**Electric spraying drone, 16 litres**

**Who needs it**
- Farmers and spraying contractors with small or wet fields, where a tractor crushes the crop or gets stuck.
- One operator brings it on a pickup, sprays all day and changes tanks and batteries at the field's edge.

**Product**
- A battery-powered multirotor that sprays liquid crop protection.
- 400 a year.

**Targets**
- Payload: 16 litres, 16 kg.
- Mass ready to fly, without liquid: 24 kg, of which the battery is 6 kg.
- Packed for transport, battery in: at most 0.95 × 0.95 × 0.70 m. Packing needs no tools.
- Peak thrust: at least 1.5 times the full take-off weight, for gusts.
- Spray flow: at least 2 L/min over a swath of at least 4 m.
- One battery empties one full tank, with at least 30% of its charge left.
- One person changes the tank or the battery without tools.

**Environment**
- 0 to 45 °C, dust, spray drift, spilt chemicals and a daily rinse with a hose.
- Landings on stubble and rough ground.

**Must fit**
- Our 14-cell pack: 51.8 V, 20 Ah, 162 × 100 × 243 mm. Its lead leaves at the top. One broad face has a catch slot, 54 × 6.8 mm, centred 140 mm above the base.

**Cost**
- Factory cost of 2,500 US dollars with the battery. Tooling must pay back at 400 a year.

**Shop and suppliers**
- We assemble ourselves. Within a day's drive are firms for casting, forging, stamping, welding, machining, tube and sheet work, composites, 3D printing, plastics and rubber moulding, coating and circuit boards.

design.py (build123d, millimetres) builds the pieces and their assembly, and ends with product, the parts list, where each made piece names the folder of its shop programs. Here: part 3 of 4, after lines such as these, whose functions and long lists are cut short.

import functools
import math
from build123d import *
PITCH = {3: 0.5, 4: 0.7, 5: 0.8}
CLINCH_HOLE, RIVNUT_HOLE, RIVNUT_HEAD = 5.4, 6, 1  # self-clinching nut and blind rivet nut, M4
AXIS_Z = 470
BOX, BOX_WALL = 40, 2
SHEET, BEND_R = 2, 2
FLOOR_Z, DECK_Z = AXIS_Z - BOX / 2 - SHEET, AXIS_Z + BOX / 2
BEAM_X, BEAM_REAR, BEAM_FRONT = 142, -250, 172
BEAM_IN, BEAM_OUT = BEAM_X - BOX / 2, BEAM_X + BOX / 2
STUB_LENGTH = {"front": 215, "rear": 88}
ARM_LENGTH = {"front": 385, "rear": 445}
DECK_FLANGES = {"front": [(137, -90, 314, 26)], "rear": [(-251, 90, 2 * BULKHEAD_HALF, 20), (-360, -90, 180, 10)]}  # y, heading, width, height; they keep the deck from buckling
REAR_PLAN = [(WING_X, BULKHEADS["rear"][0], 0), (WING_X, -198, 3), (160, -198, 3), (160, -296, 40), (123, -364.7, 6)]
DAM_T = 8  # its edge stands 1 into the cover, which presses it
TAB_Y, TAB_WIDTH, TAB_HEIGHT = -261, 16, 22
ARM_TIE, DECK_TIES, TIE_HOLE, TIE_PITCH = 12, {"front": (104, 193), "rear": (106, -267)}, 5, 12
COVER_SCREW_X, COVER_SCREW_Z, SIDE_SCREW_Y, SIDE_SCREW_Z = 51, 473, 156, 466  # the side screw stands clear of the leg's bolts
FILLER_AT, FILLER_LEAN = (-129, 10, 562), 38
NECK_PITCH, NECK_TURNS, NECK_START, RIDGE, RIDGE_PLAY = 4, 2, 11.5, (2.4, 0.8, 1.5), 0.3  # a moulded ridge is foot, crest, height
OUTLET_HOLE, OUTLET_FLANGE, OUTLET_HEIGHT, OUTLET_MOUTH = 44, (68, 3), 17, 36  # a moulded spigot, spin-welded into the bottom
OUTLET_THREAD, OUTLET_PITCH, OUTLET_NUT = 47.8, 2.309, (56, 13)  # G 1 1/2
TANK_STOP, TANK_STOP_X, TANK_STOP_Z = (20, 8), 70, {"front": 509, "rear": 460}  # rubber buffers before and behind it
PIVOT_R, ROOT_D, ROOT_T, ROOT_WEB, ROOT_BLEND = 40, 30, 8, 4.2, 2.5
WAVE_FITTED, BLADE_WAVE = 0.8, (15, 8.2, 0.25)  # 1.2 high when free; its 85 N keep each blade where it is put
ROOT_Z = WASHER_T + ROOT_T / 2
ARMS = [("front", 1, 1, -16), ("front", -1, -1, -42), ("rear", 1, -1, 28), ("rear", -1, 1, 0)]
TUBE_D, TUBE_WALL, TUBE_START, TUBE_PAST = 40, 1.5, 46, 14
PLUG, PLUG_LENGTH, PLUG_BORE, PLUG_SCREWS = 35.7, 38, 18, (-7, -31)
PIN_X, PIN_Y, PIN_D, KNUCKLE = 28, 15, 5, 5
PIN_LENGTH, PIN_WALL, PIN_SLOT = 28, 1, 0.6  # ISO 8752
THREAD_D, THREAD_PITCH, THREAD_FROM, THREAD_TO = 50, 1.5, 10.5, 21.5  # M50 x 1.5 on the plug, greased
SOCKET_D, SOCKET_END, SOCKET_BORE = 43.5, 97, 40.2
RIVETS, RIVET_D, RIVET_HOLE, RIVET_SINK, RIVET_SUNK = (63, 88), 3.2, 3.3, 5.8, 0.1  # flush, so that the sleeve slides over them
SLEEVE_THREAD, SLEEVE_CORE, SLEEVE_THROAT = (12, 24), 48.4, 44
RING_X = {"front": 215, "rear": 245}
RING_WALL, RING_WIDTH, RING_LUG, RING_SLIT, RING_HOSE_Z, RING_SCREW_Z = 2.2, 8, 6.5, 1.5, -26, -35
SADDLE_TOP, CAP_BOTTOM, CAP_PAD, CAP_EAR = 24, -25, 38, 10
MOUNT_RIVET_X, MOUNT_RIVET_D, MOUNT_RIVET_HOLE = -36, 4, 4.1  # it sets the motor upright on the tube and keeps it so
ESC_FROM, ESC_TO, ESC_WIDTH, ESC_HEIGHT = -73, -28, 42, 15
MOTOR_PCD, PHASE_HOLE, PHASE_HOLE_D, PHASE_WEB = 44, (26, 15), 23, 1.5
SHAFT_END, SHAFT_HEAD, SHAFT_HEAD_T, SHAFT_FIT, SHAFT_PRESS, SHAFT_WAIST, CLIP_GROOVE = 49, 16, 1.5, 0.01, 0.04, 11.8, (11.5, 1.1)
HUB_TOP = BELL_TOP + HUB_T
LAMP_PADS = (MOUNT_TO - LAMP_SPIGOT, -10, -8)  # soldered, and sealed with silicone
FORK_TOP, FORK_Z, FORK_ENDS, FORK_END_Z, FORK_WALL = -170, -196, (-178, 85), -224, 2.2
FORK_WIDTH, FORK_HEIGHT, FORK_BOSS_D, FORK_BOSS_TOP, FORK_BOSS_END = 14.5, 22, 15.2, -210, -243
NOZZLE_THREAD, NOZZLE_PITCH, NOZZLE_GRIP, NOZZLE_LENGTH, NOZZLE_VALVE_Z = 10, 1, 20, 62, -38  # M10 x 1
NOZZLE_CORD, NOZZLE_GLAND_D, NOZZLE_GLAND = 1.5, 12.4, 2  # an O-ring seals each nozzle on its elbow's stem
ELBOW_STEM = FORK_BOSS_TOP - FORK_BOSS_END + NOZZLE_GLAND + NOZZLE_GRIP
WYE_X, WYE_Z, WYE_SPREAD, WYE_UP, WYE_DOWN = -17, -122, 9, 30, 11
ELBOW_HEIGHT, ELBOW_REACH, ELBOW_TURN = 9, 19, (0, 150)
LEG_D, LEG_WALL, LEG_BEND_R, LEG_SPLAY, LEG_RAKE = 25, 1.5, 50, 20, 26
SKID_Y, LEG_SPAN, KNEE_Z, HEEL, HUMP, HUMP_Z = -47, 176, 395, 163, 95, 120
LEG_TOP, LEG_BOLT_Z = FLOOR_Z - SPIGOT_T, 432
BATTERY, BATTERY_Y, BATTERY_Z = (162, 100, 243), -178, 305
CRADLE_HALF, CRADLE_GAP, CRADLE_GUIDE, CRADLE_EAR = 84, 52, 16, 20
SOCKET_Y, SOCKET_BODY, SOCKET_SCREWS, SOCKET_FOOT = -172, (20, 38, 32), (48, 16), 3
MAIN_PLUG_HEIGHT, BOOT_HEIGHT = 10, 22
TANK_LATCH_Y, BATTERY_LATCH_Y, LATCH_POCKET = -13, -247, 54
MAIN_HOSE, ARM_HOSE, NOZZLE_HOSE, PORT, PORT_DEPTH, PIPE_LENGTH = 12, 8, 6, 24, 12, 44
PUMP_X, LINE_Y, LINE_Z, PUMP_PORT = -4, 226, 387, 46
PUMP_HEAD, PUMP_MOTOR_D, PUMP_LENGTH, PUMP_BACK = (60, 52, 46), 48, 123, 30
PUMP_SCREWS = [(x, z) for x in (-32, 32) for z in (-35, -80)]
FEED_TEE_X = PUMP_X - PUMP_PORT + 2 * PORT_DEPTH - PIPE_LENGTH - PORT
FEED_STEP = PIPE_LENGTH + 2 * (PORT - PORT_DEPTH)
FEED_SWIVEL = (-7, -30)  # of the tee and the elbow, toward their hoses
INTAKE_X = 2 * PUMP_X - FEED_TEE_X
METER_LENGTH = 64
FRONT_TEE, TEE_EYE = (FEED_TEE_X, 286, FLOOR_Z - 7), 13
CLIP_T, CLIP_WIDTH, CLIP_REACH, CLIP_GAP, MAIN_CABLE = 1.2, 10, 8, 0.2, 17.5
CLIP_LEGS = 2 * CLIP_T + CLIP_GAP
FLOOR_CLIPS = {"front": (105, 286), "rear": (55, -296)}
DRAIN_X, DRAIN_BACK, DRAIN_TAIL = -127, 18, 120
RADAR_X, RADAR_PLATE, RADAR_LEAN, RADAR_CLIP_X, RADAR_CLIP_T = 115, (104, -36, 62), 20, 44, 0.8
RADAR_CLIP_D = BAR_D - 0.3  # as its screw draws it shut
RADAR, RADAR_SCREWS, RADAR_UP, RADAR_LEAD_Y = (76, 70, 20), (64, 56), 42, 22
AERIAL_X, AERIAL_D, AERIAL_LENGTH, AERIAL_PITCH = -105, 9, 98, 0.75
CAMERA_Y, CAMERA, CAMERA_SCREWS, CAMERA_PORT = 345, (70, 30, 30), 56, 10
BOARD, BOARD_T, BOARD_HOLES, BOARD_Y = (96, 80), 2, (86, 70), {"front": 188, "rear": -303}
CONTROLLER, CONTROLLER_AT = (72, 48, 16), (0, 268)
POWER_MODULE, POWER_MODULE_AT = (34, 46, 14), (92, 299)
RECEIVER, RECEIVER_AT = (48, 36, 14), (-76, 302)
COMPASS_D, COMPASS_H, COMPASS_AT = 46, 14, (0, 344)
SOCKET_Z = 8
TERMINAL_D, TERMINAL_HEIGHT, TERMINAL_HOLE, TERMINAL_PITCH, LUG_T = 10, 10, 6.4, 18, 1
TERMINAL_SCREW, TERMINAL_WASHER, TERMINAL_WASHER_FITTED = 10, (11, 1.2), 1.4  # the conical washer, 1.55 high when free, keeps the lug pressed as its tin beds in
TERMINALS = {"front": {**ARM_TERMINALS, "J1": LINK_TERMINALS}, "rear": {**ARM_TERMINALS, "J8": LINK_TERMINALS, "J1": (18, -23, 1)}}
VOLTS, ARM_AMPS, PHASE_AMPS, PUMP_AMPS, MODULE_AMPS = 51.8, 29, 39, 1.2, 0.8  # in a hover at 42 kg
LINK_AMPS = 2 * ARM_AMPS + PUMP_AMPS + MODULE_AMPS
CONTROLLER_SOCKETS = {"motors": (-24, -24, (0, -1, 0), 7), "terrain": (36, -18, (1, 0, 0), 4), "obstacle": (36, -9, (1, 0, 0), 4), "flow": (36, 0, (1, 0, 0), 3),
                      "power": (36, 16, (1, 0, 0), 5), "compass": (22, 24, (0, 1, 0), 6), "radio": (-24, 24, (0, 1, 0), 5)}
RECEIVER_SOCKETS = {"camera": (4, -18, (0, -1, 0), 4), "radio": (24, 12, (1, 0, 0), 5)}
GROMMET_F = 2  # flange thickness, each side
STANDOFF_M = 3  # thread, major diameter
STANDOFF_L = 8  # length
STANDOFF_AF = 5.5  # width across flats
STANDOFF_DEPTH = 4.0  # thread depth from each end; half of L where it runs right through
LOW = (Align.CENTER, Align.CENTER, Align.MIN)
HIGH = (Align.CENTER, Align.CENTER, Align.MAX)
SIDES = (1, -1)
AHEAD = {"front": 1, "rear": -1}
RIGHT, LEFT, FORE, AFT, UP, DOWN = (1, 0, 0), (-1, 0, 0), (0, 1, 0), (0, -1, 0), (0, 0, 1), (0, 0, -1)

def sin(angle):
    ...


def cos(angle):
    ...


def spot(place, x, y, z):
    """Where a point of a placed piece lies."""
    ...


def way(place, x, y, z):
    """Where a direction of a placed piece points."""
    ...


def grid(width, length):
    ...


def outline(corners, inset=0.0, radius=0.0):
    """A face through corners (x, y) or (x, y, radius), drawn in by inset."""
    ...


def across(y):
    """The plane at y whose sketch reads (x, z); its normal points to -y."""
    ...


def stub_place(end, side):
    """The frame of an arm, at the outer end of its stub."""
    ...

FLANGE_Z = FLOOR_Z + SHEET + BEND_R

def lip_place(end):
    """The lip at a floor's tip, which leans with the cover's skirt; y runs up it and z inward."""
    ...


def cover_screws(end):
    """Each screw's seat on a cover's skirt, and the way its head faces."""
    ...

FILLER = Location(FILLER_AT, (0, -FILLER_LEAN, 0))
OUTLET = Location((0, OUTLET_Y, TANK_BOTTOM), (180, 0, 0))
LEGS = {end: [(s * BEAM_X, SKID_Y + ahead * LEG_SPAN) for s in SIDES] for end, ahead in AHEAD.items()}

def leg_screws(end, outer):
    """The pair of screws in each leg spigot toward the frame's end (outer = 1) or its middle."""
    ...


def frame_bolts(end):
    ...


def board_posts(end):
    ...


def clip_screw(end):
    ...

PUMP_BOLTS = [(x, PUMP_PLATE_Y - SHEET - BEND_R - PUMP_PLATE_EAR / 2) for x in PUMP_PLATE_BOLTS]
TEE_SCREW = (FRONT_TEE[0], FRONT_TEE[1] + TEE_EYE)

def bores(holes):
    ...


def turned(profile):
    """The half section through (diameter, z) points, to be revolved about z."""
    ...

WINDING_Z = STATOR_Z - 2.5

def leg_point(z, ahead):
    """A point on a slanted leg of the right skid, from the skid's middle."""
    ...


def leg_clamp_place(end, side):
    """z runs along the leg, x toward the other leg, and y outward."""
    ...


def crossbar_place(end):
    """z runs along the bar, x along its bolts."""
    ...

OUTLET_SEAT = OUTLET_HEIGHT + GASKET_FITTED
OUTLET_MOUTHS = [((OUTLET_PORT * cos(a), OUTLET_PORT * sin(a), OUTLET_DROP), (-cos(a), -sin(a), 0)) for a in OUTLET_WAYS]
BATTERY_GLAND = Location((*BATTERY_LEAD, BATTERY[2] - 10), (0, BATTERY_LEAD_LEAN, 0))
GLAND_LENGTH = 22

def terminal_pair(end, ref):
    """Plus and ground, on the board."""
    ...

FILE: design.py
def make_radar():
    with BuildPart() as part:
        extrude(outline(grid(*RADAR[:2]), radius=6), -RADAR[2])
        fillet(part.edges().group_by(Axis.Z)[0], 3)
        add(bores([((*p, 0), DOWN, 3, 8) for p in grid(*RADAR_SCREWS)]), mode=Mode.SUBTRACT)
    return part.part


def make_camera():
    with BuildPart() as part:
        Box(*CAMERA, align=HIGH)
        fillet(part.edges().filter_by(Axis.Y).group_by(Axis.Z)[0], 10)
        eyes = [((x, CAMERA[1] / 2 + 4, -CAMERA[2] / 2 - 2), AFT, d) for x, d in ((0, 18), (22, 14), (-22, 14))]
        add(bores([(at, along, d, 4) for at, along, d in eyes]))
        add(bores([(at, along, d - 4, 1.5) for at, along, d in eyes] + [((s * CAMERA_SCREWS / 2, 0, 0), DOWN, 3, 8) for s in SIDES]), mode=Mode.SUBTRACT)
    return part.part


def make_aerial():
    with BuildPart() as part:
        revolve(turned([(0, 4), (6, 4), (6, 0), (AERIAL_D + 1, 0), (AERIAL_D + 1, -16), (AERIAL_D, -17), (AERIAL_D, -AERIAL_LENGTH, 3), (0, -AERIAL_LENGTH)]))
    return part.part


# ---------------------------------------------------------------- standard parts

@functools.cache
def cap_screw(d, length):
    """ISO 4762"""
    head, key = {3: (5.5, 2.5), 4: (7, 3), 5: (8.5, 4)}[d]
    with BuildPart() as part:
        revolve(turned([(0, -length), (0.78 * d, -length), (d, 0.12 * d - length), (d, 0), (head, 0), (head, 0.9 * d), (0.9 * head, d), (0, d)]))
        with BuildSketch(Plane.XY.offset(d)):
            RegularPolygon(key / 2, 6, major_radius=False)
        extrude(amount=-0.55 * d, mode=Mode.SUBTRACT)
    return part.part


@functools.cache
def button_screw(d, length):
    """ISO 7380"""
    head, high = 1.9 * d, 0.55 * d
    with BuildPart() as part:
        with BuildSketch(Plane.XZ):
            with BuildLine():
                Polyline((0.4 * d, high), (0, high), (0, -length), (d / 2, -length), (d / 2, 0), (head / 2, 0), (head / 2, 0.15 * high))
                RadiusArc((0.4 * d, high), (head / 2, 0.15 * high), head / 2)
            make_face()
        revolve()
        with BuildSketch(Plane.XY.offset(high)):
            RegularPolygon((d + 1) / 4, 6, major_radius=False)
        extrude(amount=-0.6 * high, mode=Mode.SUBTRACT)
    return part.part


def make_terminal_screw():
    """A button head M5 with a captive DIN 6908 washer, which cannot fall between the poles; as tightened."""
    screw, (outside, thick) = button_screw(5, TERMINAL_SCREW), TERMINAL_WASHER
    with BuildPart() as part:
        add(screw)
        revolve(turned([(5, 0), (5, -thick), (outside, -TERMINAL_WASHER_FITTED), (outside, thick - TERMINAL_WASHER_FITTED)]))
    return part.part


def countersunk_screw(d, length):
    """ISO 10642"""
    with BuildPart() as part:
        revolve(turned([(0, -length), (0.8 * d, -length), (d, 0.1 * d - length), (d, -0.62 * d), (2.24 * d, 0), (0, 0)]))
        with BuildSketch():
            RegularPolygon((d + 1) / 4, 6, major_radius=False)
        extrude(amount=-0.44 * d, mode=Mode.SUBTRACT)
    return part.part


@functools.cache
def lock_nut(d):
    """ISO 10511"""
    flats = {3: 5.5, 4: 7, 5: 8}[d]
    with BuildPart() as part:
        with BuildSketch():
            RegularPolygon(flats / 2, 6, major_radius=False)
        extrude(amount=0.8 * d)
        Cylinder(flats / 2 - 0.2, d + 1, align=LOW)
        Hole(d / 2)
    return part.part


def make_clinch_nut():
    with BuildPart() as part:
        revolve(turned([(4, -0.9), (CLINCH_HOLE, -0.9), (CLINCH_HOLE, 0), (7.9, 0), (7.9, 2), (4, 2)]))
    return part.part


def make_rivet_nut():
    """As set, with its neck folded to a collar behind the wall."""
    collar = [(RIVNUT_HOLE, -BOX_WALL), (8, -BOX_WALL), (8, -BOX_WALL - 1.2), (RIVNUT_HOLE - 0.1, -BOX_WALL - 1.2)]
    with BuildPart() as part:
        revolve(turned([(4.7, RIVNUT_HEAD), (9, RIVNUT_HEAD), (9, 0), (RIVNUT_HOLE, 0), *collar, (RIVNUT_HOLE - 0.1, -8), (4, -8), (4, -3.5), (4.7, -3.5)]))
    return part.part


def make_hinge_pin():
    with BuildPart() as part:
        Cylinder(PIN_D / 2, PIN_LENGTH)
        chamfer(part.edges().filter_by(GeomType.CIRCLE), PIN_WALL / 2)
        Hole(PIN_D / 2 - PIN_WALL)
        with Locations((PIN_D / 2, 0)):
            Box(PIN_D, PIN_SLOT, PIN_LENGTH, mode=Mode.SUBTRACT)
    return part.part


def blind_rivet(d, head, grip):
    """As set; head runs from the bore round to the shank."""
    with BuildPart() as part:
        revolve(turned([*head, (d, -grip), (d + 1.4, -grip), (d + 1.4, -grip - 1.5), (d, -grip - 2.5), (head[0][0], -grip - 2.5)]))
    return part.part


def make_rivet():
    head = RIVET_SINK - 2 * RIVET_SUNK
    return blind_rivet(RIVET_D, [(1.8, 0), (head, 0), (RIVET_D, (RIVET_D - head) / 2)], (SOCKET_D - TUBE_D) / 2 + TUBE_WALL + 0.15 - RIVET_SUNK)


def make_mount_rivet():
    return blind_rivet(MOUNT_RIVET_D, [(2.2, 1.3), (5, 1.1), (8, 0.3), (8, 0), (MOUNT_RIVET_D, 0)], TUBE_WALL + 0.2 - CAP_BOTTOM - TUBE_D / 2)


def o_ring(bore, cord):
    with BuildPart() as part:
        Torus((bore + cord) / 2, cord / 2)
    return part.part


def make_circlip():
    with BuildPart() as part:
        with BuildSketch():
            Circle(CLIP_GROOVE[0] / 2 + 1.7)
            with Locations(*((7, s * 2.4) for s in SIDES)):
                Circle(1.8)
                Circle(0.85, mode=Mode.SUBTRACT)
            Circle(CLIP_GROOVE[0] / 2, mode=Mode.SUBTRACT)
            Rectangle(10, 1, align=(Align.MIN, Align.CENTER), mode=Mode.SUBTRACT)
        extrude(amount=-1)
    return part.part


def wave_washer(outside, bore, thick):
    rise = (WAVE_FITTED - thick) / 2
    rims = [Edge.make_spline([(d / 2 * cos(a), d / 2 * sin(a), rise + rise * cos(3 * a)) for a in range(0, 360, 10)], periodic=True) for d in (bore, outside)]
    with BuildPart() as part:
        extrude(Face.make_surface_from_curves(*rims), thick, dir=UP)
    return part.part


def make_tank_stop():
    d, height = TANK_STOP
    with BuildPart() as part:
        revolve(turned([(0, 0), (d, 0), (0.82 * d, height, 0.3 * height), (0, height)]))
    return part.part


def make_standoff():
    up = (Align.CENTER, Align.CENTER, Align.MIN)
    with BuildPart() as standoff:
        Cylinder(0.59 * STANDOFF_AF, STANDOFF_L, align=up)
        chamfer(standoff.edges().filter_by(GeomType.CIRCLE), 0.08 * STANDOFF_AF)  # turned ends, which cut the hexagon's corners
        with BuildSketch():
            RegularPolygon(STANDOFF_AF / 2, 6, major_radius=False, rotation=30)
        extrude(amount=STANDOFF_L, mode=Mode.INTERSECT)
        with Locations((0, 0, 0), (0, 0, STANDOFF_L - STANDOFF_DEPTH)):
            Cylinder(STANDOFF_M / 2, STANDOFF_DEPTH, align=up, mode=Mode.SUBTRACT)  # threads, at their major diameter
    return standoff.part


def grommet(hole, bore, rim, panel=SHEET):
    with BuildPart() as part:
        with Locations((0, 0, GROMMET_F / 2), (0, 0, -panel - GROMMET_F / 2)):
            Cylinder(rim / 2, GROMMET_F)
        fillet(part.edges(), 0.4 * GROMMET_F)
        Cylinder(hole / 2, panel, align=HIGH)  # the groove that the panel sits in
        Hole(bore / 2)
        fillet(part.edges().filter_by(GeomType.CIRCLE).filter_by(lambda e: abs(e.radius - bore / 2) < 0.01), 0.2 * GROMMET_F)
    return part.part


# ---------------------------------------------------------------- places

def facing(at, out):
    """The place of a screw or nut that bears at a point, its head or body toward out."""
    return Plane(at, z_dir=out).location


def each(frames, *places):
    return [frame * place for frame in frames for place in places]


def flat(points, z, out=UP):
    return [facing((*p, z), out) for p in points]


STUBS = [stub_place(end, side) for end, side, *_ in ARMS]
HINGES = [stub * Rot(180 * (AHEAD[end] == side), 0, 0) for stub, (end, side, *_) in zip(STUBS, ARMS)]
DRIVES = [stub * Pos(ARM_LENGTH[end], 0, 0) for stub, (end, *_) in zip(STUBS, ARMS)]
RINGS = [stub * Plane.YZ.offset(RING_X[end]).location for stub, (end, *_) in zip(STUBS, ARMS)]
ROTORS = [Location(drive.position, (0, 0, arm[3])) for drive, arm in zip(DRIVES, ARMS)]
BLADE_PIVOTS = each(ROTORS, *(Rot(0, 0, a) * Pos(PIVOT_R, 0, HUB_TOP) for a in (0, 180)))
BLADES = {hand: [p * Pos(0, 0, ROOT_Z) for k, p in enumerate(BLADE_PIVOTS) if ARMS[k // 2][2] == hand] for hand in SIDES}
NOZZLES = each(DRIVES, *(Location((x, 0, FORK_BOSS_END), (0, 0, 180 * (x < 0))) for x in FORK_ENDS))
NOZZLE_ELBOWS = each(DRIVES, *(Location((x, 0, FORK_BOSS_TOP), (0, 0, a)) for x, a in zip(FORK_ENDS, ELBOW_TURN)))
WYES = each(DRIVES, Pos(WYE_X, 0, WYE_Z))
LEG_PLACES = [Location((*p, FLOOR_Z), (0, 0, 90 - 90 * AHEAD[end])) for end in AHEAD for p in LEGS[end]]
LEG_CLIPS = [Plane((-BEAM_X - LEG_D / 2, LEGS[end][0][1], LEG_BOLT_Z - MAIN_HOSE / 2 - CLIP_REACH), AFT, LEFT).location for end in AHEAD]
CABLE_CLIP = Plane((BEAM_X + LEG_D / 2, LEGS["rear"][0][1], LEG_BOLT_Z - MAIN_CABLE / 2 - CLIP_REACH), FORE, RIGHT).location
HOSE_CLIPS = [Location((*FLOOR_CLIPS[end], FLOOR_Z), (0, 180, 0)) for end in AHEAD]
SKIDS = [Location((0, SKID_Y, 0), (0, 0, a)) for a in (0, 180)]
LEG_CLAMPS = [leg_clamp_place(end, side) for side in SIDES for end in AHEAD]
BOARD_Z = FLOOR_Z + SHEET + STANDOFF_L
POSTS = board_posts("front") + board_posts("rear")
BOARD_TERMINALS = [(end, ref, Pos(x, y + BOARD_Y[end], BOARD_Z + BOARD_T)) for end in AHEAD for ref in TERMINALS[end] for x, y in terminal_pair(end, ref)]
FRAME_BOLTS = frame_bolts("front") + frame_bolts("rear")
LEG_THROUGH = leg_screws("front", 1) + leg_screws("rear", 1)
FLOOR_SCREWS = [(*p, FLOOR_Z - SHEET) for p in PUMP_BOLTS] + [(*p, FLOOR_Z - CLIP_LEGS) for p in (TEE_SCREW, *map(clip_screw, AHEAD))]
CLINCH_NUTS = each([lip_place(end) for end in AHEAD], *(Pos(s * COVER_SCREW_X, COVER_SCREW_Z - FLANGE_Z, SHEET) for s in SIDES))
CLINCH_NUTS += [facing((s * (REAR_PLAN[2][0] + BEND_R), TAB_Y, SIDE_SCREW_Z), (-s, 0, 0)) for s in SIDES]
COVER_SEATS = cover_screws("rear") + cover_screws("front")  # the last two screws go into the beams
FRONT_BAR = crossbar_place("front").position
RADAR_SHELF = Pos(RADAR_X, FRONT_BAR.Y, FRONT_BAR.Z - RADAR_CLIP_D / 2 - RADAR_CLIP_T - SHEET)
RADARS = [RADAR_SHELF, RADAR_SHELF * Pos(0, RADAR_PLATE[2], SHEET + BEND_R) * Rot(90 + RADAR_LEAN, 0, 0) * Pos(0, RADAR_UP, -SHEET - BEND_R)]
DRAIN = Pos(DRAIN_X, FRONT_BAR.Y - DRAIN_BACK, FRONT_BAR.Z)
PUMP = Pos(PUMP_X, LINE_Y, LINE_Z)
FEED_TEE, FEED_ELBOW = (Location((FEED_TEE_X - k * FEED_STEP, LINE_Y, LINE_Z), (swivel, 0, 0)) for k, swivel in enumerate(FEED_SWIVEL))
INTAKE_ELBOW = Plane((INTAKE_X, LINE_Y, LINE_Z), LEFT, FORE).location
METER = Pos(INTAKE_X, LINE_Y, LINE_Z - FEED_STEP + PORT - METER_LENGTH / 2)
REAR_PIPE = Pos(spot(LEG_CLIPS[1], 0, 0, MAIN_HOSE / 2 + CLIP_T))
REAR_TEE, UNION = REAR_PIPE * Pos(0, -FEED_STEP / 2, 0), REAR_PIPE * Pos(0, FEED_STEP / 2, 0)
PIPES = [place * facing(Vector(out) * (PORT - PORT_DEPTH), out) for place, out in ((FEED_TEE, RIGHT), (FEED_TEE, LEFT), (INTAKE_ELBOW, RIGHT), (INTAKE_ELBOW, AFT), (REAR_TEE, FORE))]
OUTLET_CAP = OUTLET * Pos(0, 0, OUTLET_SEAT)
DAM_PLACES = {"front": across(DECK_FLANGES["front"][0][0] - BEND_R + DAM_T).location, "rear": across(DECK_FLANGES["rear"][0][0] + BEND_R).location}
TANK_STOPS = [facing((s * TANK_STOP_X, y, TANK_STOP_Z[end]), (0, -AHEAD[end], 0)) for end, y in zip(AHEAD, (DECK_FLANGES["front"][0][0] - BEND_R - SHEET, BATTERY_Y + CRADLE_GAP + SHEET)) for s in SIDES]
CRADLE_WALLS = [Location((0, BATTERY_Y, 0), (0, 0, a)) * across(CRADLE_GAP + SHEET).location for a in (0, 180)]
LATCHES = {"right tank latch": Plane((BEAM_X, TANK_LATCH_Y, FLOOR_Z + SHEET), LEFT, DOWN).location, "left tank latch": Plane((-BEAM_X, TANK_LATCH_Y, FLOOR_Z + SHEET), RIGHT, DOWN).location,
           "battery latch": Plane((0, BATTERY_LATCH_Y, FLOOR_Z), FORE, DOWN).location}
PACK = Pos(0, BATTERY_Y, BATTERY_Z)
MAIN_SOCKET = Pos(BEAM_OUT + RIVNUT_HEAD + SOCKET_BODY[0] / 2, SOCKET_Y, AXIS_Z)
MAIN_PLUG = MAIN_SOCKET * Pos(0, 0, SOCKET_BODY[2] / 2)
ON_DECK = {name: Pos(*at, DECK_Z + SHEET) for name, at in (("Flight controller", CONTROLLER_AT), ("Power module", POWER_MODULE_AT), ("Receiver", RECEIVER_AT), ("Compass", COMPASS_AT))}
STATUS_LAMP = lip_place("rear") * Location((0, AXIS_Z - FLANGE_Z, SHEET), (0, 180, 0))

AERIALS = each(STUBS[:2], Pos(AERIAL_X, 0, -BOX / 2))
ARM_NAMES = [f"{end} {'right' if side > 0 else 'left'}" for end, side, *_ in ARMS]


def copies(piece, count, group=0):
    """The names of a piece's copies, count to a group."""
    return [f"{piece}-{group * count + k + 1}" for k in range(count)]


def on_arm(k, **counts):
    return [name for piece, count in counts.items() for name in copies(piece.replace("_", " "), count, k)]


def stub_name(k, what="stub"):
    return f"{ARMS[k][0].title()} {what}-{k % 2 + 1}"


def terminal_names(end):
    return [f"Board terminal-{k + 1}" for k, terminal in enumerate(BOARD_TERMINALS) if terminal[0] == end]


def blade_names(k):
    return copies("Blade CCW" if ARMS[k][2] > 0 else "Blade CW", 2, k // 2)


# ---------------------------------------------------------------- wiring and hoses
# VBAT, 51.8 V: battery, main plug, AWG4 to the rear board (118 A in a full hover, 265 A for seconds), AWG8 link to the front board (60 A).
#   Each speed controller takes 29 A (66 A for seconds) by AWG12 and ring lugs, and drives its motor's three phases. The pump (3 A fuse) has its own driver.
# +5V, 3 A and +12V, 2 A: from the power module (2 A fuse) through the flight controller to compass, flow meter, radars, receiver and camera.
#   Each arm lamp hangs on its speed controller's 12 V output.
# The flight controller's pulses reach the drivers through both boards. The radars answer by CAN, and the flow meter by pulses.
# The receiver gives the sticks by SBUS. A UART beside it sends pack voltage, flow, height and position down, and the route up.
# There are no brakes or encoders. The handset disarms the drives, and pulling the main plug cuts them.

def lead(copy, place, at, out, by="lead", row=None, **more):
    """An end on a placed piece."""
    return {"on": copy, "by": by, "at": spot(place, *at), "out": way(place, *out), **({"row": way(place, *row)} if row else {}), **more}


def on_board(end, ref):
    return {"board": f"{end.title()} board-1", "ref": ref}


def lugs(end, ref):
    """Ring lugs on a pair of a board's terminals."""
    k = [terminal[:2] for terminal in BOARD_TERMINALS].index((end, ref))
    pins = {str(i + 1): spot(BOARD_TERMINALS[k + i][2], 0, 0, TERMINAL_HEIGHT) for i in range(2)}
    return lead(f"Board terminal-{k + 1}", BOARD_TERMINALS[k][2], (0, -TERMINAL_PITCH / 2, TERMINAL_HEIGHT), (TERMINALS[end][ref][2], 0, 0), "ring M5", UP, pins=pins)


def socket(name, port):
    x, y, out, pins = (RECEIVER_SOCKETS if name == "Receiver" else CONTROLLER_SOCKETS)[port]
    return lead(f"{name}-1", ON_DECK[name], (x, y, SOCKET_Z), out, f"JST GH {pins}", (-out[1], out[0], 0), keyed=f"labelled {port}")


def held(by, copy, place, at, along):
    return {**({"by": by, "on": copy} if by in ("tape", "glue") else {by: copy}), "at": spot(place, *at), "along": way(place, *along)}


def through(place, *points):
    return [spot(place, *p) for p in points]


def straight(size, *cores, a="a", b="b"):
    """Wires from pin to like pin; a core is its net, colour and amps."""
    return [[net, f"{a}.{k + 1}", f"{b}.{k + 1}", f"{size} {colour}", amps] for k, (net, colour, amps) in enumerate(cores)]


def harness(name, after, a, b, via, cover=None, holds=None, **content):
    """One run from end a to end b."""
    run = ["a", *via, "b"]
    return {"name": name, "after": after, "ends": {"a": a, "b": b}, "holds": holds or {}, "runs": [{"via": run, "cover": cover} if cover else run], **content}


def hose(name, d, a, b, via, **holds):
    return harness(name, "@tank", a, b, via, holds=holds, cables=[{"kind": "clear PU hose", "d": d, "from": "a", "to": "b"}])


def port(copy, place, out, reach=PORT):
    return lead(copy, place, Vector(out) * reach, out, "fitting")


def arm_harnesses(k):
    (end, side, *_), n, name = ARMS[k], k + 1, ARM_NAMES[k].capitalize()
    drive, stub, controller, later = DRIVES[k], STUBS[k], f"Speed controller-{n}", {"after": f"@arm {n}"}
    feed = {
        "name": f"{name} arm", "after": f"@drive {n}",  # led into the tube while the mount's end is open, and connected once the arm is on
        "ends": {"driver": lead(controller, drive, (ESC_TO, -8, 38), RIGHT), "power": lugs(end, "J2" if side > 0 else "J3") | later, "signal": on_board(end, "J4" if side > 0 else "J5") | later},
        "holds": {"root": held("tie", f"{end.title()} floor-1", stub, (-STUB_LENGTH[end] - ARM_TIE, 0, 5.3 - BOX / 2), RIGHT) | later},
        "runs": [{"via": ["driver", ARM_CUTS[end][0], *through(drive, (10, -4, 38), (30, 0, 20), (10, 0, -2)), *through(HINGES[k], (120, 0, -10), (PIN_X, -2, 0), (-PLUG_LENGTH, 0, 0)), "root"], "cover": "braid"},
                 ["root", ARM_CUTS[end][1], "power"], ["root", ARM_CUTS[end][2], "signal"]],
        "wires": [["VBAT", "driver.1", "power.1", "AWG12 silicone red", ARM_AMPS], ["GND", "driver.2", "power.2", "AWG12 silicone black", ARM_AMPS],
                  ["PWM_RIGHT" if side > 0 else "PWM_LEFT", "driver.3", "signal.1", "AWG26 silicone white", 0.01], ["GND", "driver.4", "signal.2", "AWG26 silicone black", 0.01]],
    }
    phases = harness(f"{name} phases", controller, lead(f"Stator winding-{n}", drive, (*PHASE_HOLE, WINDING_Z), DOWN), lead(controller, drive, (ESC_TO, 12, 36), RIGHT, "solder", FORE, pitch=6),
                     [67, *through(drive, (15, 14, 35))], wires=straight("AWG10 silicone", *((phase, colour, PHASE_AMPS) for phase, colour in zip("UVW", ("blue", "yellow", "orange")))))
    lamp = harness(f"{name} lamp", f"@arm {n}", lead(controller, drive, (ESC_TO, -17, 33), RIGHT), lead(f"Arm lamp-{n}", drive, LAMP_PADS, LEFT, "solder", FORE, pitch=2.5),
                   [140, *through(drive, (15, -14, 34), (31, -4, 24), (22, -11, 4))], wires=straight("AWG28 silicone", ("+12V", "red", 0.1), ("GND", "black", 0.1)))
    drops = [hose(f"{name} {which} nozzle hose", NOZZLE_HOSE, lead(f"Wye-{n}", WYES[k], (0, s * WYE_SPREAD, -WYE_DOWN), DOWN, "fitting"),
                  lead(f"Nozzle elbow-{2 * k + i + 1}", NOZZLE_ELBOWS[2 * k + i], (ELBOW_REACH, 0, ELBOW_HEIGHT), RIGHT, "fitting"), [length, *through(drive, *points)])
             for i, (which, s, length, points) in enumerate((("inner", -1, 170, [(-50, -6, -170)]), ("outer", 1, 126, [(-8, 17, -162), (25, 24, -188)])))]
    return [feed, phases, lamp, *drops]


ARM_CUTS = {"front": (754, 65, 60, 183), "rear": (682, 79, 70, 213)}  # free lengths: through the arm, power tail, signal tail, hose from ring to wye


def arm_hose(k, start, via, **holds):
    """From a tee, past the fold, through the arm's ring and down to its wye."""
    return hose(f"{ARM_NAMES[k].capitalize()} hose", ARM_HOSE, start, port(f"Wye-{k + 1}", WYES[k], UP, WYE_UP),
                [*via, *through(STUBS[k], (40, 0, -42)), "ring", ARM_CUTS[ARMS[k][0]][3], *through(DRIVES[k], (-80, 0, -38), (-35, 0, -55))],
                ring=held("by", f"Hose ring-{k + 1}", RINGS[k], (0, RING_HOSE_Z, 0), UP), **holds)


def hoses():
    tee = Pos(*FRONT_TEE)
    outlet = [lead("Outlet cap-1", OUTLET_CAP, at, -Vector(inward), "fitting") for at, inward in OUTLET_MOUTHS]
    clips = [held("by", f"Hose clip-{k + 1}", place, (0, 0, ARM_HOSE / 2 + CLIP_T), RIGHT) for k, place in enumerate(HOSE_CLIPS)]
    return [
        hose("Suction hose", MAIN_HOSE, outlet[0], port("Flow meter-1", METER, DOWN, METER_LENGTH / 2), [210, (55, 150, 208), (80, 210, 234)]),
        hose("Drain hose", MAIN_HOSE, outlet[1], port("Drain cock-1", DRAIN, AFT), [180, (-90, 130, 185)]),
        hose("Riser hose", ARM_HOSE, port("Feed tee-1", FEED_TEE, FORE), port("Front tee-1", tee, DOWN), [58]),
        hose("Side hose", MAIN_HOSE, port("Elbow-1", FEED_ELBOW, AFT), port("Union-1", UNION, FORE), [80, "clip", 296], clip=held("by", "Leg clip-1", LEG_CLIPS[0], (0, 0, MAIN_HOSE / 2 + CLIP_T), RIGHT)),
        arm_hose(0, port("Front tee-1", tee, RIGHT), [175, "clip", 440, (200, 280, 440)], clip=clips[0]),
        arm_hose(1, port("Front tee-1", tee, LEFT), [425, (-200, 280, 440)]),
        arm_hose(2, port("Rear tee-1", REAR_TEE, RIGHT), [202, "clip", 420, (140, -308, 436)], clip=clips[1]),
        arm_hose(3, port("Rear tee-1", REAR_TEE, AFT), [330, (-182, -325, 421)]),
    ]


def deck_ties(side, radius):
    """The ties under both decks, where a cable leaves a beam."""
    return {end: held("tie", f"{end.title()} deck-1", Location(), (side * x, y, DECK_Z - radius), RIGHT) for end, (x, y) in DECK_TIES.items()}


def in_beam(side):
    return [(side * x, y, AXIS_Z + 2) for x, y in ((BEAM_X, BEAM_REAR + 8), (BEAM_X, -180), (BEAM_X, 100), (BEAM_X, BEAM_FRONT))]


def supply_harnesses():
    pair = lambda size, amps: straight(f"{size} silicone", ("VBAT", "red", amps), ("GND", "black", amps))
    main, module, ready = pair("AWG4", LINK_AMPS + 2 * ARM_AMPS), ON_DECK["Power module"], "Socket screw-4"
    return [
        harness("Battery lead", "Battery-1", lead("Battery-1", PACK * BATTERY_GLAND, (0, 0, GLAND_LENGTH), UP), lead("Plug boot-1", MAIN_PLUG, (0, 0, MAIN_PLUG_HEIGHT + BOOT_HEIGHT), UP, "mould"),
                [142, (122, -172, 577), (160, -172, 560)], "conduit 19", wires=main),
        harness("Main cable", ready, lead("Main socket-1", MAIN_SOCKET, (0, 0, -SOCKET_BODY[2] / 2), DOWN), {**lugs("rear", "J1"), "mm2": 25},  # tubular lugs 25-5
                [75, "leg", 240, (140, -285, 404), (96, -324, 412), (80, -328, 450)], "braid",
                {"leg": held("by", "Cable clip-1", CABLE_CLIP, (0, 0, MAIN_CABLE / 2 + CLIP_T), RIGHT)}, wires=main),
        harness("Link", ready, lugs("rear", "J8"), lugs("front", "J1"), [115, (45, -276, 486), "rear", 522, *in_beam(1), "front", 115, (45, 206, 486)], "braid",
                deck_ties(1, 6.8), wires=pair("AWG8", LINK_AMPS)),
        harness("Trunk", ready, on_board("rear", "J6"), on_board("front", "J6"), [100, (-76, -312, 470), (-82, -280, 484), "rear", 526, *in_beam(-1), "front", 70], "braid", deck_ties(-1, 2.3),
                wires=straight("AWG24", ("PWM_LEFT>PWM_REAR_LEFT", "white", 0.01), ("PWM_RIGHT>PWM_REAR_RIGHT", "yellow", 0.01), ("LAMP", "blue", 0.06), ("GND", "black", 0.08))),
        harness("Status lamp", ready, lead("Status lamp-1", STATUS_LAMP, (0, 0, -8), DOWN), on_board("rear", "J7"), [50, (-8, -343, 482)], wires=straight("AWG26", ("LAMP", "red", 0.06), ("GND", "black", 0.06))),
        harness("Pump", "Pump screw-4", lead("Pump-1", PUMP, (0, PUMP_MOTOR_D / 2, -60), FORE), on_board("front", "J9"), [190, (4, 272, 355), (18, 268, 440), (16, 256, 466)], "sleeve",
                wires=straight("AWG22", ("VPUMP", "red", PUMP_AMPS), ("GND", "black", PUMP_AMPS), ("PWM_PUMP", "white", 0.01))),
        harness("Module supply", "Power module-1", lead("Power module-1", module, (0, -POWER_MODULE[1] / 2, SOCKET_Z), AFT), on_board("front", "J8"), [145, (82, 232, 502), (45, 182, 505)],
                wires=straight("AWG20 silicone", ("GND", "black", MODULE_AMPS), ("VMODULE", "red", MODULE_AMPS))),
        harness("Controller supply", "Power module-1", lead("Power module-1", module, (-POWER_MODULE[0] / 2, -6, SOCKET_Z), LEFT), socket("Flight controller", "power"), [38],
                wires=straight("AWG26", ("+5V", "red", 0.7), ("+12V", "orange", 0.9), ("VSENSE", "white", 0.01), ("GND", "black", 0.8), ("GND", "black", 0.8))),
    ]


def leg_tie(z, turn):
    """A tie on the front of the right front leg."""
    up = (leg_point(KNEE_Z, 1) - leg_point(z, 1)).normalized()
    ahead = up.cross(Vector(RIGHT)).normalized().rotate(Axis((0, 0, 0), up), 20 - turn)
    return held("tie", "Skid-1", SKIDS[0], leg_point(z, 1) + ahead * (LEG_D / 2 + 1.8), up)


def signal_harnesses():
    controller, ready, receiver = functools.partial(socket, "Flight controller"), "Flight controller-1", ON_DECK["Receiver"]
    can = [["+12V", "1", "1", "red", 0.17], ["CAN_H", "2", "2", "white", 0.01], ["CAN_L", "3", "3", "yellow", 0.01], ["GND", "4", "4", "black", 0.17]]
    radars = [harness(f"{kind.title()} radar", ready, lead(f"{kind.title()} radar-1", RADARS[k], (0, RADAR_LEAD_Y, 0), UP), controller(kind),
                      [cuts[0], *start, "low", 110, "high", cuts[1], (140 + 4 * k, 185 + 4 * k, 385), (85, 250 + 5 * k, 412), (62, 253 + 5 * k, 455), (63, 253 + 4 * k, 494)],
                      holds={"low": leg_tie(225 + 7 * k, 20 * k), "high": leg_tie(320 + 7 * k, 20 * k)}, cables=[{"kind": "4x0.08 twisted pair cable", "d": 3.2, "from": "a", "to": "b", "cores": can}])
              for k, (kind, cuts, start) in enumerate((("terrain", (171, 280), [(129, 268, 190), (185, 262, 190)]), ("obstacle", (166, 275), [(134, 248, 208), (198, 262, 202)])))]
    aerial_ways = [(84, 232, 476), (66, 260, 488), (56, 272, 512), (-30, 286, 512)], [(-88, 228, 476), (-76, 254, 490), (-86, 270, 510)]
    aerials = [harness(f"Aerial {k + 1}", ready, lead(f"Aerial-{k + 1}", AERIALS[k], (0, 0, 4), UP), lead("Receiver-1", receiver, (x, -10, RECEIVER[2]), UP, "U.FL", exit=leave, keyed="either port will do"),
                       [length, *through(STUBS[k], (AERIAL_X - 25, 0, 10), (-STUB_LENGTH["front"], 0, 11)), *aerial_ways[k]], cables=[{"kind": "coax", "d": 1.13, "from": "a", "to": "b"}])
               for k, (x, leave, length) in enumerate(((14, RIGHT, 345), (-14, AFT, 240)))]
    return [
        *radars, *aerials,
        harness("Outputs", ready, controller("motors"), on_board("front", "J7"), [105, (-24, 215, 502), (-18, 172, 495)],
                wires=straight("AWG26", ("LAMP", "blue", 0.06), *((f"PWM_{net}", "white", 0.01) for net in ("REAR_RIGHT", "REAR_LEFT", "LEFT", "PUMP", "RIGHT")), ("GND", "black", 0.1))),
        harness("Flow meter", ready, lead("Flow meter-1", METER, (0, 18, 0), FORE), controller("flow"), [225, (80, 266, 335), (56, 263, 440), (60, 261, 492)], "sleeve",
                wires=straight("AWG28", ("+5V", "red", 0.02), ("FLOW", "yellow", 0.01), ("GND", "black", 0.02))),
        harness("Compass", ready, lead("Compass-1", ON_DECK["Compass"] * Rot(0, 0, -60), (COMPASS_D / 2, 0, SOCKET_Z), RIGHT), controller("compass"), [32],
                wires=straight("AWG28", ("+5V", "red", 0.1), ("GNSS_TX", "white", 0.01), ("GNSS_RX", "yellow", 0.01), ("SCL", "green", 0.01), ("SDA", "blue", 0.01), ("GND", "black", 0.1))),
        harness("Radio", ready, socket("Receiver", "radio"), controller("radio"), [35],
                wires=straight("AWG26", ("+12V", "orange", 0.6), ("SBUS", "white", 0.01), ("TELEMETRY_DOWN", "yellow", 0.01), ("TELEMETRY_UP", "green", 0.01), ("GND", "black", 0.6))),
        harness("Camera", ready, lead("Camera-1", Pos(0, CAMERA_Y, FLOOR_Z), (0, 0, 0), UP), socket("Receiver", "camera"), [190, (-12, 325, 470), (-58, 262, 466), (-72, 250, 488)], "twisted",
                wires=straight("AWG28", ("+12V", "orange", 0.35), ("VIDEO_P", "white", 0.01), ("VIDEO_N", "green", 0.01), ("GND", "black", 0.35))),
    ]


# ---------------------------------------------------------------- order of assembly

def put(names, out=None, travel=40, **more):
    step = {"put": [names] if isinstance(names, str) else names, **more}
    return {**step, "from": out, "travel": travel} if out else step


def frame_steps():
    nuts, rivet_nuts = [put(f"Clinch nut-{k + 1}", way(place, *UP), 10) for k, place in enumerate(CLINCH_NUTS)], copies("Rivet nut", 17)
    front = [put("Front floor-1"), *nuts[:2], put(copies("Front grommet", 2), UP, 20), put(["Pump plate-1", "Front tee-1", "Camera-1", "Hose clip-1"], DOWN),
             put(copies("Floor screw", 4), DOWN, 15), put(copies("Floor nut", 4) + copies("Camera screw", 2), UP)]
    rear = [put("Rear floor-1"), *nuts[2:], put("Rear grommet-1", UP, 20), put("Status lamp-1", FORE, 20), put([rivet_nuts[16], "Hose clip-2"], DOWN), put("Floor screw-5", DOWN, 15), put("Floor nut-5", UP)]
    for k, (end, floor) in enumerate(zip(AHEAD, (front, rear))):
        floor += [put(copies("Standoff", 4, k), UP), put(copies("Board screw", 4, k), DOWN),
                  {"group": f"{end} board", "steps": [put(f"{end.title()} board-1"), put(terminal_names(end), UP)]}, put(f"@{end} board", UP, 60), put(copies("Board screw", 4, k + 2), UP)]
    walls = [[put(f"Cradle wall-{k + 1}"), put(copies("Battery guide", 2, k) + copies("Cradle pad", 4, k), way(wall, *UP)), put(copies("Guide screw", 4, k), way(wall, *DOWN))] for k, wall in enumerate(CRADLE_WALLS)]
    steps = [
        *front, put(["Right beam-1", "Left beam-1"], UP, 60), put(copies("Nut plate", 2), FORE, 75), put(copies("Leg spigot", 2), DOWN), put(copies("Leg screw", 4), DOWN),
        {"group": "rear floor", "steps": rear}, put("@rear floor", DOWN, 60), put(copies("Nut plate", 2, 1), AFT, 60), put(copies("Leg spigot", 2, 1), DOWN), put(copies("Leg screw", 4, 1), DOWN),
        put([stub_name(k) for k in range(4)], UP, 60), put(copies("Frame bolt", 20) + copies("Leg bolt", 8), DOWN, 70), put(copies("Frame spacer", 20) + copies("Leg spacer", 8), UP, 55),
        put(["Front deck-1", "Rear deck-1"], UP), put(copies("Frame nut", 28), UP), put(copies("Front grommet", 2, 1), UP, 20),
        put([*rivet_nuts[:4], rivet_nuts[9]], LEFT, 15), put([*rivet_nuts[4:9], *rivet_nuts[10:14]], RIGHT, 15), put(rivet_nuts[14:16], DOWN, 15),
        *(step for k, wall in enumerate(walls) for step in ({"group": f"wall {k + 1}", "steps": wall}, put(f"@wall {k + 1}", UP, 200))), put("Cradle tray-1", DOWN),
    ]
    for k, (out, back) in enumerate(((RIGHT, LEFT), (LEFT, RIGHT))):
        skid = f"Skid-{k + 1}"
        steps += [put(copies("Cradle screw", 4, k) + copies("Tray screw", 2, k), back, 15), put(copies("Tray nut", 2, k), out, 15),
                  {"group": f"skid {k + 1}", "steps": [put(skid), put(copies("Foot sleeve", 2, k), along=skid), put(copies("Leg clamp", 2, k), out, 60)]},
                  put(f"@skid {k + 1}", DOWN), put(copies("Leg clip", 2) if k else "Cable clip-1", out), put(copies("Clip sleeve", 3)[1:] if k else "Clip sleeve-1", out),
                  put(copies("Spigot bolt", 2, k), out, 45), put(copies("Spigot nut", 2, k), back, 15)]
    steps += [put(f"{end.title()} crossbar-1", (0, ahead * sin(LEG_RAKE), -cos(LEG_RAKE))) for end, ahead in AHEAD.items()]
    for k, clamp in enumerate(LEG_CLAMPS):
        steps += [put(f"Crossbar bolt-{k + 1}", way(clamp, 0, 1, 0)), put(f"Crossbar nut-{k + 1}", way(clamp, 0, -1, 0))]
    for k, stub in enumerate(STUBS):
        steps += [put(f"Hinge plug-{k + 1}", way(stub, 1, 0, 0), 50), put(f"Sleeve seal-{k + 1}", way(stub, 1, 0, 0))]
    plug_screws = copies("Plug screw", 32)
    return steps + [put(plug_screws[::2], UP), put(plug_screws[1::2] + copies("Aerial", 2), DOWN), put("Main socket-1", RIGHT), put(copies("Socket screw", 4), RIGHT)]


def arm_steps(k):
    n = k + 1
    out, back, left, right = (way(STUBS[k], *v) for v in (RIGHT, LEFT, FORE, AFT))
    lower, upper = ([f"Bearing {ring}-{2 * k + i}" for ring in ("outer", "inner")] for i in (1, 2))  # each is pressed on by its inner ring
    rotor = [put(f"Motor bell-{n}"), put(f"Motor shaft-{n}", UP), put(f"Magnet ring-{n}", DOWN), put(upper, DOWN, 50)]
    case = [put(f"Controller case-{n}"), put(f"Phase grommet-{n}", UP, 20)]
    floor = [put(f"Case floor-{n}"), put(f"Lead grommet-{n}", UP, 20)]
    drive = [put(f"Motor base-{n}"), put([f"Stator core-{n}", f"Stator winding-{n}"], UP), {"group": f"bell {n}", "steps": rotor}, put(f"@bell {n}", UP, 50), put(lower, DOWN), put(f"Circlip-{n}", DOWN, 10),
             {"group": f"case {n}", "steps": case}, put(f"@case {n}", DOWN), put(on_arm(k, Motor_screw=4, Speed_controller=1), DOWN),
             {"group": f"case floor {n}", "steps": floor}, put(f"@case floor {n}", DOWN), put(on_arm(k, Case_screw=2), UP), put(on_arm(k, Case_nut=2), DOWN), put(f"Saddle-{n}", DOWN)]
    arm = [put(stub_name(k, "tube")), put(f"Hose ring-{n}", out, 240), put(f"Ring screw-{n}", left), put(f"Ring nut-{n}", right), put(f"Clamp cap-{n}", DOWN), put(f"Mount rivet-{n}", DOWN),
           {"group": f"drive {n}", "steps": drive}, put(f"@drive {n}", UP), put(on_arm(k, Clamp_screw=4), DOWN, 55),
           put(f"Rod flange-{n}", DOWN), put(on_arm(k, Rod_screw=4), DOWN), put(f"Nozzle rod-{n}", DOWN), put(f"Nozzle fork-{n}", DOWN),
           put(on_arm(k, Rod_bolt=2), left), put(on_arm(k, Rod_nut=2), right), put(f"Wye-{n}", back), put(f"Wye bolt-{n}", back, 50), put(f"Wye nut-{n}", out),
           put(on_arm(k, Nozzle_elbow=2), UP, 65), put(on_arm(k, Nozzle_seal=2), DOWN, 30), put(on_arm(k, Nozzle_body=2), DOWN, 30), put(on_arm(k, Nozzle_cap=2), DOWN, 20)]
    return [put(f"Hinge socket-{n}", out), put(f"Hinge pin-{n}", UP, 50), put(f"Lock sleeve-{n}", out, 100), {"group": f"arm {n}", "steps": arm}, put(f"@arm {n}", out, 60),
            put(copies("Rivet", 2, 2 * k), left), put(copies("Rivet", 2, 2 * k + 1), right), put(f"Arm lamp-{n}", out)]


def propeller_steps(k):
    n, washers = k + 1, on_arm(k, Blade_washer=4)
    stack = [on_arm(k, Blade_bush=2), washers[::2], blade_names(k), washers[1::2], on_arm(k, Wave_washer=2), f"Hub strap-{n}", on_arm(k, Pivot_washer=2)]
    steps = [put(f"Hub-{n}"), *(put(layer, UP) for layer in stack), put(on_arm(k, Blade_screw=2), DOWN), put(on_arm(k, Blade_nut=2), UP)]
    return [{"group": f"propeller {n}", "steps": steps}, put(f"@propeller {n}", UP), put(on_arm(k, Hub_screw=4), UP)]


def outfit_steps():
    neck = way(FILLER, *UP)
    pump = [put(["Pump-1", "Pump rotor-1"]), put("Pipe-1", LEFT), put("Feed tee-1", LEFT), put("Pipe-2", LEFT), put("Elbow-1", LEFT),
            put("Pipe-3", RIGHT), put("Elbow-2", RIGHT), put("Pipe-4", DOWN), put("Flow meter-1", DOWN)]
    radars = [put("Radar plate-1"), put("Terrain radar-1", DOWN), put(copies("Radar screw", 4), UP, 15),
              put("Obstacle radar-1", way(RADARS[1], *DOWN)), put(copies("Radar screw", 4, 1), way(RADARS[1], *UP), 15)]
    tank = [put("Tank-1"), put("Outlet spigot-1", DOWN), put(copies("Tank foot", 4) + ["Outlet gasket-1"], DOWN), put("Outlet cap-1", DOWN),
            put("Strainer gasket-1", neck), put("Strainer-1", neck, 70), put("Filler gasket-1", neck), put("Filler cap-1", neck, 20, lead=NECK_PITCH, at=FILLER_AT)]
    steps = [put(copies("Terminal screw", len(BOARD_TERMINALS)), UP), {"group": "pump", "steps": pump}, put("@pump", FORE, 20), put(copies("Pump screw", 4), AFT),
             put("Pipe-5", AFT), put("Rear tee-1", AFT), put("Union-1", FORE), put("Drain cock-1", AFT), put("Drain tail-1", DOWN, 15),
             put(copies("Radar clip", 2), AFT), {"group": "radars", "steps": radars}, put("@radars", DOWN), put(copies("Radar bolt", 2), UP), put(copies("Radar nut", 2), DOWN),
             put([f"{name}-1" for name in (*ON_DECK, "Front dam", "Rear dam")], UP), put(copies("Tank stop", 2), AFT), put(copies("Tank stop", 2, 1), FORE),
             {"group": "tank", "steps": tank}, put("@tank", UP, 320), put(["Front cover-1", "Rear cover-1"], UP, 200)]
    for washer, screw, (_, out) in zip(copies("Cover washer", 8), copies("Cover screw", 6) + copies("Flank screw", 2), COVER_SEATS):
        steps += [put(washer, out, 20), put(screw, out, 20)]
    return [*steps, *(step for k in range(4) for step in propeller_steps(k)), put(["Battery-1", "Battery strap-1", "Main plug-1", "Plug boot-1"], UP, 260),
            *(put(f"Latch-{k + 1}", path=[way(place, -18, 0, 0), (0, 0, -80)]) for k, place in enumerate(LATCHES.values())), *(put(copies(name, 3), DOWN, 20) for name in ("Latch washer", "Latch pivot", "Latch screw"))]


# ---------------------------------------------------------------- list of pieces

def made(material, finish, *names, **more):
    return {name: {"folder": name.lower().replace(" ", "_"), "material": material, "finish": finish, **more} for name in names}


def standard(size, *names):
    return {name: {"bought": size, "finish": "stainless steel"} for name in names}


def unit(sold_as, material, finish, grams, *threads, **more):
    return {"bought": sold_as, "material": material, "finish": finish, "grams": grams, **({"threads": list(threads)} if threads else {}), **more}


def thread(d, pitch, start, along, length, male=False):
    return {"male": male, "d": d, "pitch": pitch, "from": start, "to": Vector(start) + Vector(along) * length}


def piece_list():
    black, anodised, motor = "#1c1c1f paint", "black anodised", "frameless outrunner motor 8130, 100 KV, 36 slots, 40 poles, 52 V, 1.8 kW, 3.4 kW peak"
    pump, pack = "diaphragm pump with brushless motor and controller, 52 V 60 W, 5 L/min, 3.5 bar, IP67", "smart lithium battery 14S 51.8 V 20 Ah with BMS, fuse, thermistor and anti-spark plug"
    nozzle = "flat fan spray nozzle 110-01 with drip valve, M10 x 1, 0.3 L/min"
    return {
        **made("aluminium 6063-T6", anodised, "Right beam", "Left beam", "Front stub", "Rear stub", "Saddle", "Clamp cap", "Nozzle rod"),
        **made("aluminium 6063-T6", black, "Front crossbar", "Rear crossbar"), **made("aluminium 6061-T6", black, "Skid"),
        **made("aluminium 5052-H32", anodised, "Front floor", "Rear floor", "Front deck", "Rear deck", "Cradle wall", "Cradle tray", "Pump plate", "Radar plate", "Case floor"),
        **made("aluminium 6061-T6", anodised, "Hinge socket", "Controller case", "Motor base", "Motor bell", "Rod flange", "Leg spigot"),
        **made("aluminium 6061-T6", anodised, "Hinge plug", threads=[thread(THREAD_D, THREAD_PITCH, (THREAD_FROM, 0, 0), RIGHT, THREAD_TO - THREAD_FROM, male=True)]),
        **made("aluminium 6061-T6", anodised, "Lock sleeve", threads=[thread(THREAD_D, THREAD_PITCH, (SLEEVE_THREAD[0], 0, 0), RIGHT, SLEEVE_THREAD[1] - SLEEVE_THREAD[0])]),
        **made("aluminium 6061-T6", "aluminium", "Nut plate", "Frame spacer", "Leg spacer"),
        **made("aluminium 7075-T6", "anodised aluminium", "Hub", "Hub strap"),
        **made("stainless steel 304", black, "Leg clamp", flexible=True),
        **made("stainless steel 303", "stainless steel", "Motor shaft", "Blade bush", "Latch pivot"),
        **made("acetal (POM)", "black plastic", "Latch", "Battery guide"),
        **made("foam", "black rubber", "Front dam", "Rear dam"),  # closed-cell
        **made("PA6-GF30", "#30343c plastic", "Blade CCW", "Blade CW"),
        **made("PA6-GF30", "black plastic", "Nozzle fork"),
        **made("PA6", "black plastic", "Hose ring"),
        **made("ASA", "#f7dc0a plastic", "Front cover", "Rear cover"),
        **made("HDPE", "#f1f1f0 plastic", "Tank"),
        **made("rubber EPDM", "black rubber", "Foot sleeve", "Tank foot"),
        **made("rubber FKM", "black rubber", "Filler gasket", "Strainer gasket", "Outlet gasket"),
        **made("TPU", "clear", "Pipe", "Drain tail"),
        "Front tube": unit("carbon fibre tube 40 x 37 x 353, drilled", "carbon fibre", "#26282c plastic", 100),
        "Rear tube": unit("carbon fibre tube 40 x 37 x 413, drilled", "carbon fibre", "#26282c plastic", 116),
        "Stator core": unit(motor, "steel", "steel", 384), "Stator winding": unit(motor, "copper", "copper", 186), "Magnet ring": unit(motor, "steel", black, 218),
        "Speed controller": unit("potted field-oriented speed controller, 14S 63 V, 60 A, 120 A peak", "epoxy", "dark grey plastic", 90),
        "Arm lamp": unit("LED navigation lamp 12 V 1 W, green", "PC", "#35e0a0 plastic", 22),
        "Status lamp": unit("LED status lamp 5 V 0.3 W", "PC", "#5a1410 plastic", 8),
        "Nozzle body": unit(nozzle, "acetal", "black plastic", 34, thread(NOZZLE_THREAD, NOZZLE_PITCH, (0, 0, -NOZZLE_GLAND), DOWN, NOZZLE_GRIP + 2 * NOZZLE_PITCH)),
        "Nozzle cap": unit(nozzle, "acetal", "#f5cf0a plastic", 7),
        "Nozzle elbow": unit("push-in bulkhead elbow, stem M10 x 1 x 55, 6 mm tube, 10 bar", "acetal", "black plastic", 12, thread(NOZZLE_THREAD, NOZZLE_PITCH, (0, 0, -ELBOW_STEM), UP, NOZZLE_GRIP, male=True)),
        **{name: unit(f"push-in {kind} mm tube, 10 bar", "acetal", "black plastic", grams) for name, kind, grams in (
            ("Wye", "Y fitting, 8 to 2 x 6", 11), ("Feed tee", "tee, 12, 12 and 8", 24), ("Rear tee", "tee, 12, 8 and 8", 20), ("Front tee", "tee with eye, 8", 15),
            ("Elbow", "elbow, 12", 19), ("Union", "union, 12", 17), ("Drain cock", "angle cock with clip, 12", 28))},
        "Filler cap": unit("vented tank cap 93 x 4", "PP", "black plastic", 42),
        "Strainer": unit("filler strainer basket 75 x 60", "PP", "black plastic", 20),
        "Outlet spigot": unit("spin-weld tank spigot G1 1/2 male", "HDPE", "white plastic", 20, thread(OUTLET_THREAD, OUTLET_PITCH, (0, 0, OUTLET_HEIGHT), DOWN, OUTLET_NUT[1], male=True)),
        "Outlet cap": unit("tank outlet with collar nut G1 1/2, filter and two self-sealing 12 mm push-in ports", "PP", "black plastic", 35, thread(OUTLET_THREAD, OUTLET_PITCH, (0, 0, 0), DOWN, OUTLET_NUT[1])),
        "Pump": unit(pump, "PA6", "black plastic", 298, *(thread(4, PITCH[4], (x, -PUMP_BACK, z), FORE, 9) for x, z in PUMP_SCREWS)), "Pump rotor": unit(pump, "stainless steel", "stainless steel", 90),
        "Flow meter": unit("turbine flow meter 5 V, 12 mm push-in ports", "acetal", "white plastic", 45),
        "Battery": unit(pack, "aluminium", "#d9dade paint", 5980), "Battery strap": unit(pack, "PA6", "#b4b6b4 plastic", 20),
        "Main socket": unit("anti-spark panel socket 180 A, 300 A peak, in its holder, with AWG4 leads", "PA6", "black plastic", 48),
        "Main plug": unit(pack, "PA6", "#e8b30c plastic", 24), "Plug boot": unit(pack, "PA6", "black plastic", 8),
        "Flight controller": unit("agricultural flight controller 5 V 2 W with gyroscopes, accelerometers and barometer", "aluminium", "dark grey paint", 87),
        "Power module": unit("power module, 14S to 5 V 3 A and 12 V 2 A, with voltage sensing", "aluminium", black, 45),
        "Receiver": unit("2.4 GHz control, telemetry and video receiver 12 V 3 W", "aluminium", black, 55),
        "Compass": unit("GNSS receiver with compass 5 V", "ABS", "black plastic", 40),
        **{f"{kind} radar": unit(f"24 GHz {kind.lower()} radar 12 V 2 W, CAN, IP67", "PC", "black plastic", 110, *(thread(3, PITCH[3], (*p, 0), DOWN, 8) for p in grid(*RADAR_SCREWS))) for kind in ("Terrain", "Obstacle")},
        "Camera": unit("FPV camera with two lamps 12 V 4 W, IP67", "aluminium", black, 75, *(thread(3, PITCH[3], (s * CAMERA_SCREWS / 2, 0, 0), DOWN, 8) for s in SIDES)),
        "Aerial": unit("2.4 GHz rod aerial with M6 x 0.75 stud and coax lead", "ABS", "black plastic", 14, thread(6, AERIAL_PITCH, (0, 0, 0), UP, 4, male=True)),
        "Leg clip": unit("nylon P-clip 12 mm, 10 wide, M6, natural", "PA6", "white plastic", 1, flexible=True),
        "Cable clip": unit("nylon P-clip 17.5 mm, 10 wide, M6, black", "PA6", "black plastic", 1.2, flexible=True),
        "Clip sleeve": unit("flanged compression limiter M4, 6 x 2.6, stainless", "stainless steel", "stainless steel", 0.6),
        "Hose clip": unit("nylon P-clip 8 mm, 10 wide, M4, natural", "PA6", "white plastic", 0.8, flexible=True),
        "Radar clip": unit("stainless P-clip 16 mm, 10 wide, M4", "stainless steel", "stainless steel", 7, flexible=True),
        "Front grommet": unit("rubber grommet for a 20 mm hole, 20 x 15, 2 mm panel", "rubber", "black rubber", 2, flexible=True),
        "Rear grommet": unit("rubber grommet for a 25 mm hole, 25 x 19, 2 mm panel", "rubber", "black rubber", 2.8, flexible=True),
        "Lead grommet": unit("rubber grommet for a 20 mm hole, 20 x 15, 1.5 mm panel", "rubber", "black rubber", 1.9, flexible=True),  # filled with silicone round the wires
        "Phase grommet": unit("rubber grommet for an 18 mm hole, 18 x 12, 1.5 mm panel", "rubber", "black rubber", 1.6, flexible=True),  # filled with silicone round the wires
        "Rivet": unit("stainless blind rivet 3.2 x 8, countersunk, grip 3 to 5", "stainless steel", "stainless steel", 0.5, set=True),
        "Mount rivet": unit("stainless blind rivet 4 x 12, dome, grip 6.5 to 8.5", "stainless steel", "stainless steel", 1.2, set=True),
        "Rivet nut": unit("blind rivet nut M4, flat head, sheet 0.5-3, stainless", "stainless steel", "stainless steel", 1.4, thread(4, PITCH[4], (0, 0, -8), UP, 4.5), set=True),
        "Cover washer": unit("silicone washer 4.2 x 8 x 1", "silicone", "clear", 0.05),
        "Circlip": unit("shaft circlip DIN 471 12 x 1, groove 11.5 x 1.1", "spring steel", "blackened steel", 0.5, flexible=True),
        "Blade washer": {"bought": "NYLON M8", "finish": "white plastic"},
        "Wave washer": unit("wave spring washer 8 x 15 x 0.25, for 8 mm shaft, 85 N", "stainless spring steel", "stainless steel", 0.25, flexible=True),
        "Latch washer": unit("wave spring washer 10 x 16 x 0.2, for 10 mm shaft, 30 N", "stainless spring steel", "stainless steel", 0.19, flexible=True),
        "Cradle pad": unit("self-adhesive foam pad with a slip film, 10 x 16 x 3", "foam", "black rubber", 0.1),
        "Pivot washer": unit("large washer ISO7093 M5, 15 x 1, stainless", "stainless steel", "stainless steel", 1.2),
        "Tank stop": unit("stick-on polyurethane bumper, 20 across, 8 high, 70 Shore A", "polyurethane", "black rubber", 2.2),
        "Standoff": unit("hexagon standoff M3 x 8, female-female, 5.5 across flats, brass", "brass", "brass", 1.41,
                         thread(3, PITCH[3], (0, 0, 0), UP, STANDOFF_DEPTH), thread(3, PITCH[3], (0, 0, STANDOFF_L), DOWN, STANDOFF_DEPTH)),
        "Board terminal": unit("solder-in brass power terminal M5, 10 x 10, tinned, 180 A", "brass", "brass", 5.8, thread(5, PITCH[5], (0, 0, TERMINAL_HEIGHT), DOWN, TERMINAL_HEIGHT - 1)),
        "Terminal screw": unit("button head screw M5 x 10 with captive conical spring washer DIN 6908, stainless", "stainless steel", "stainless steel", 3,
                               thread(5, PITCH[5], (0, 0, -TERMINAL_SCREW), UP, TERMINAL_SCREW - TERMINAL_WASHER_FITTED, male=True)),
        **made("FR4", "black plastic", "Front board", "Rear board"),
        "Sleeve seal": {"bought": "ORING 46x2"}, "Nozzle seal": {"bought": "ORING 10x1.5", "material": "rubber FKM"},
        **standard("BEARING 6901", "Bearing outer", "Bearing inner"),  # sealed on both sides
        "Hinge pin": unit("slotted spring pin ISO 8752 5 x 28, heavy duty, stainless", "stainless spring steel", "stainless steel", 2.6),
        **standard("CLINCH M4", "Clinch nut"), **standard("ISO10511 M5", "Blade nut"),
        **standard("ISO10511 M4", "Frame nut", "Floor nut", "Spigot nut", "Crossbar nut", "Radar nut"), **standard("ISO10511 M3", "Ring nut", "Rod nut", "Wye nut", "Tray nut", "Case nut"),
        **{name: entry for name, (norm, d, length) in SCREWS.items() for entry in standard(f"{norm} M{d}x{length}", name).values()},
    }


# Screws that take no locking nut or soft washer are set with threadlocker.
SCREWS = {
    "Frame bolt": ("ISO4762", 4, 50), "Leg bolt": ("ISO4762", 4, 55), "Leg screw": ("ISO4762", 4, 14), "Plug screw": ("ISO4762", 4, 10), "Clamp screw": ("ISO4762", 4, 45),
    "Hub screw": ("ISO4762", 4, 12), "Blade screw": ("ISO10642", 5, 30), "Crossbar bolt": ("ISO4762", 4, 12), "Rod screw": ("ISO4762", 3, 8), "Rod bolt": ("ISO4762", 3, 30),
    "Wye bolt": ("ISO4762", 3, 40), "Ring screw": ("ISO4762", 3, 12), "Cradle screw": ("ISO4762", 4, 12), "Spigot bolt": ("ISO7380", 4, 35), "Floor screw": ("ISO7380", 4, 10),
    "Radar bolt": ("ISO7380", 4, 10), "Motor screw": ("ISO7380", 4, 8), "Pump screw": ("ISO7380", 4, 10), "Cover screw": ("ISO7380", 4, 8), "Flank screw": ("ISO7380", 4, 12),
    "Board screw": ("ISO7380", 3, 5), "Tray screw": ("ISO10642", 3, 10), "Socket screw": ("ISO7380", 4, 12), "Radar screw": ("ISO7380", 3, 8), "Camera screw": ("ISO7380", 3, 8),
    "Case screw": ("ISO4762", 3, 30), "Guide screw": ("ISO7380", 3, 12), "Latch screw": ("ISO7380", 4, 16),
}


def screws(name, places):
    norm, d, length = SCREWS[name]
    return placed({"ISO4762": cap_screw, "ISO7380": button_screw, "ISO10642": countersunk_screw}[norm](d, length), places)


def placed(piece, places):
    return [place * piece for place in places]
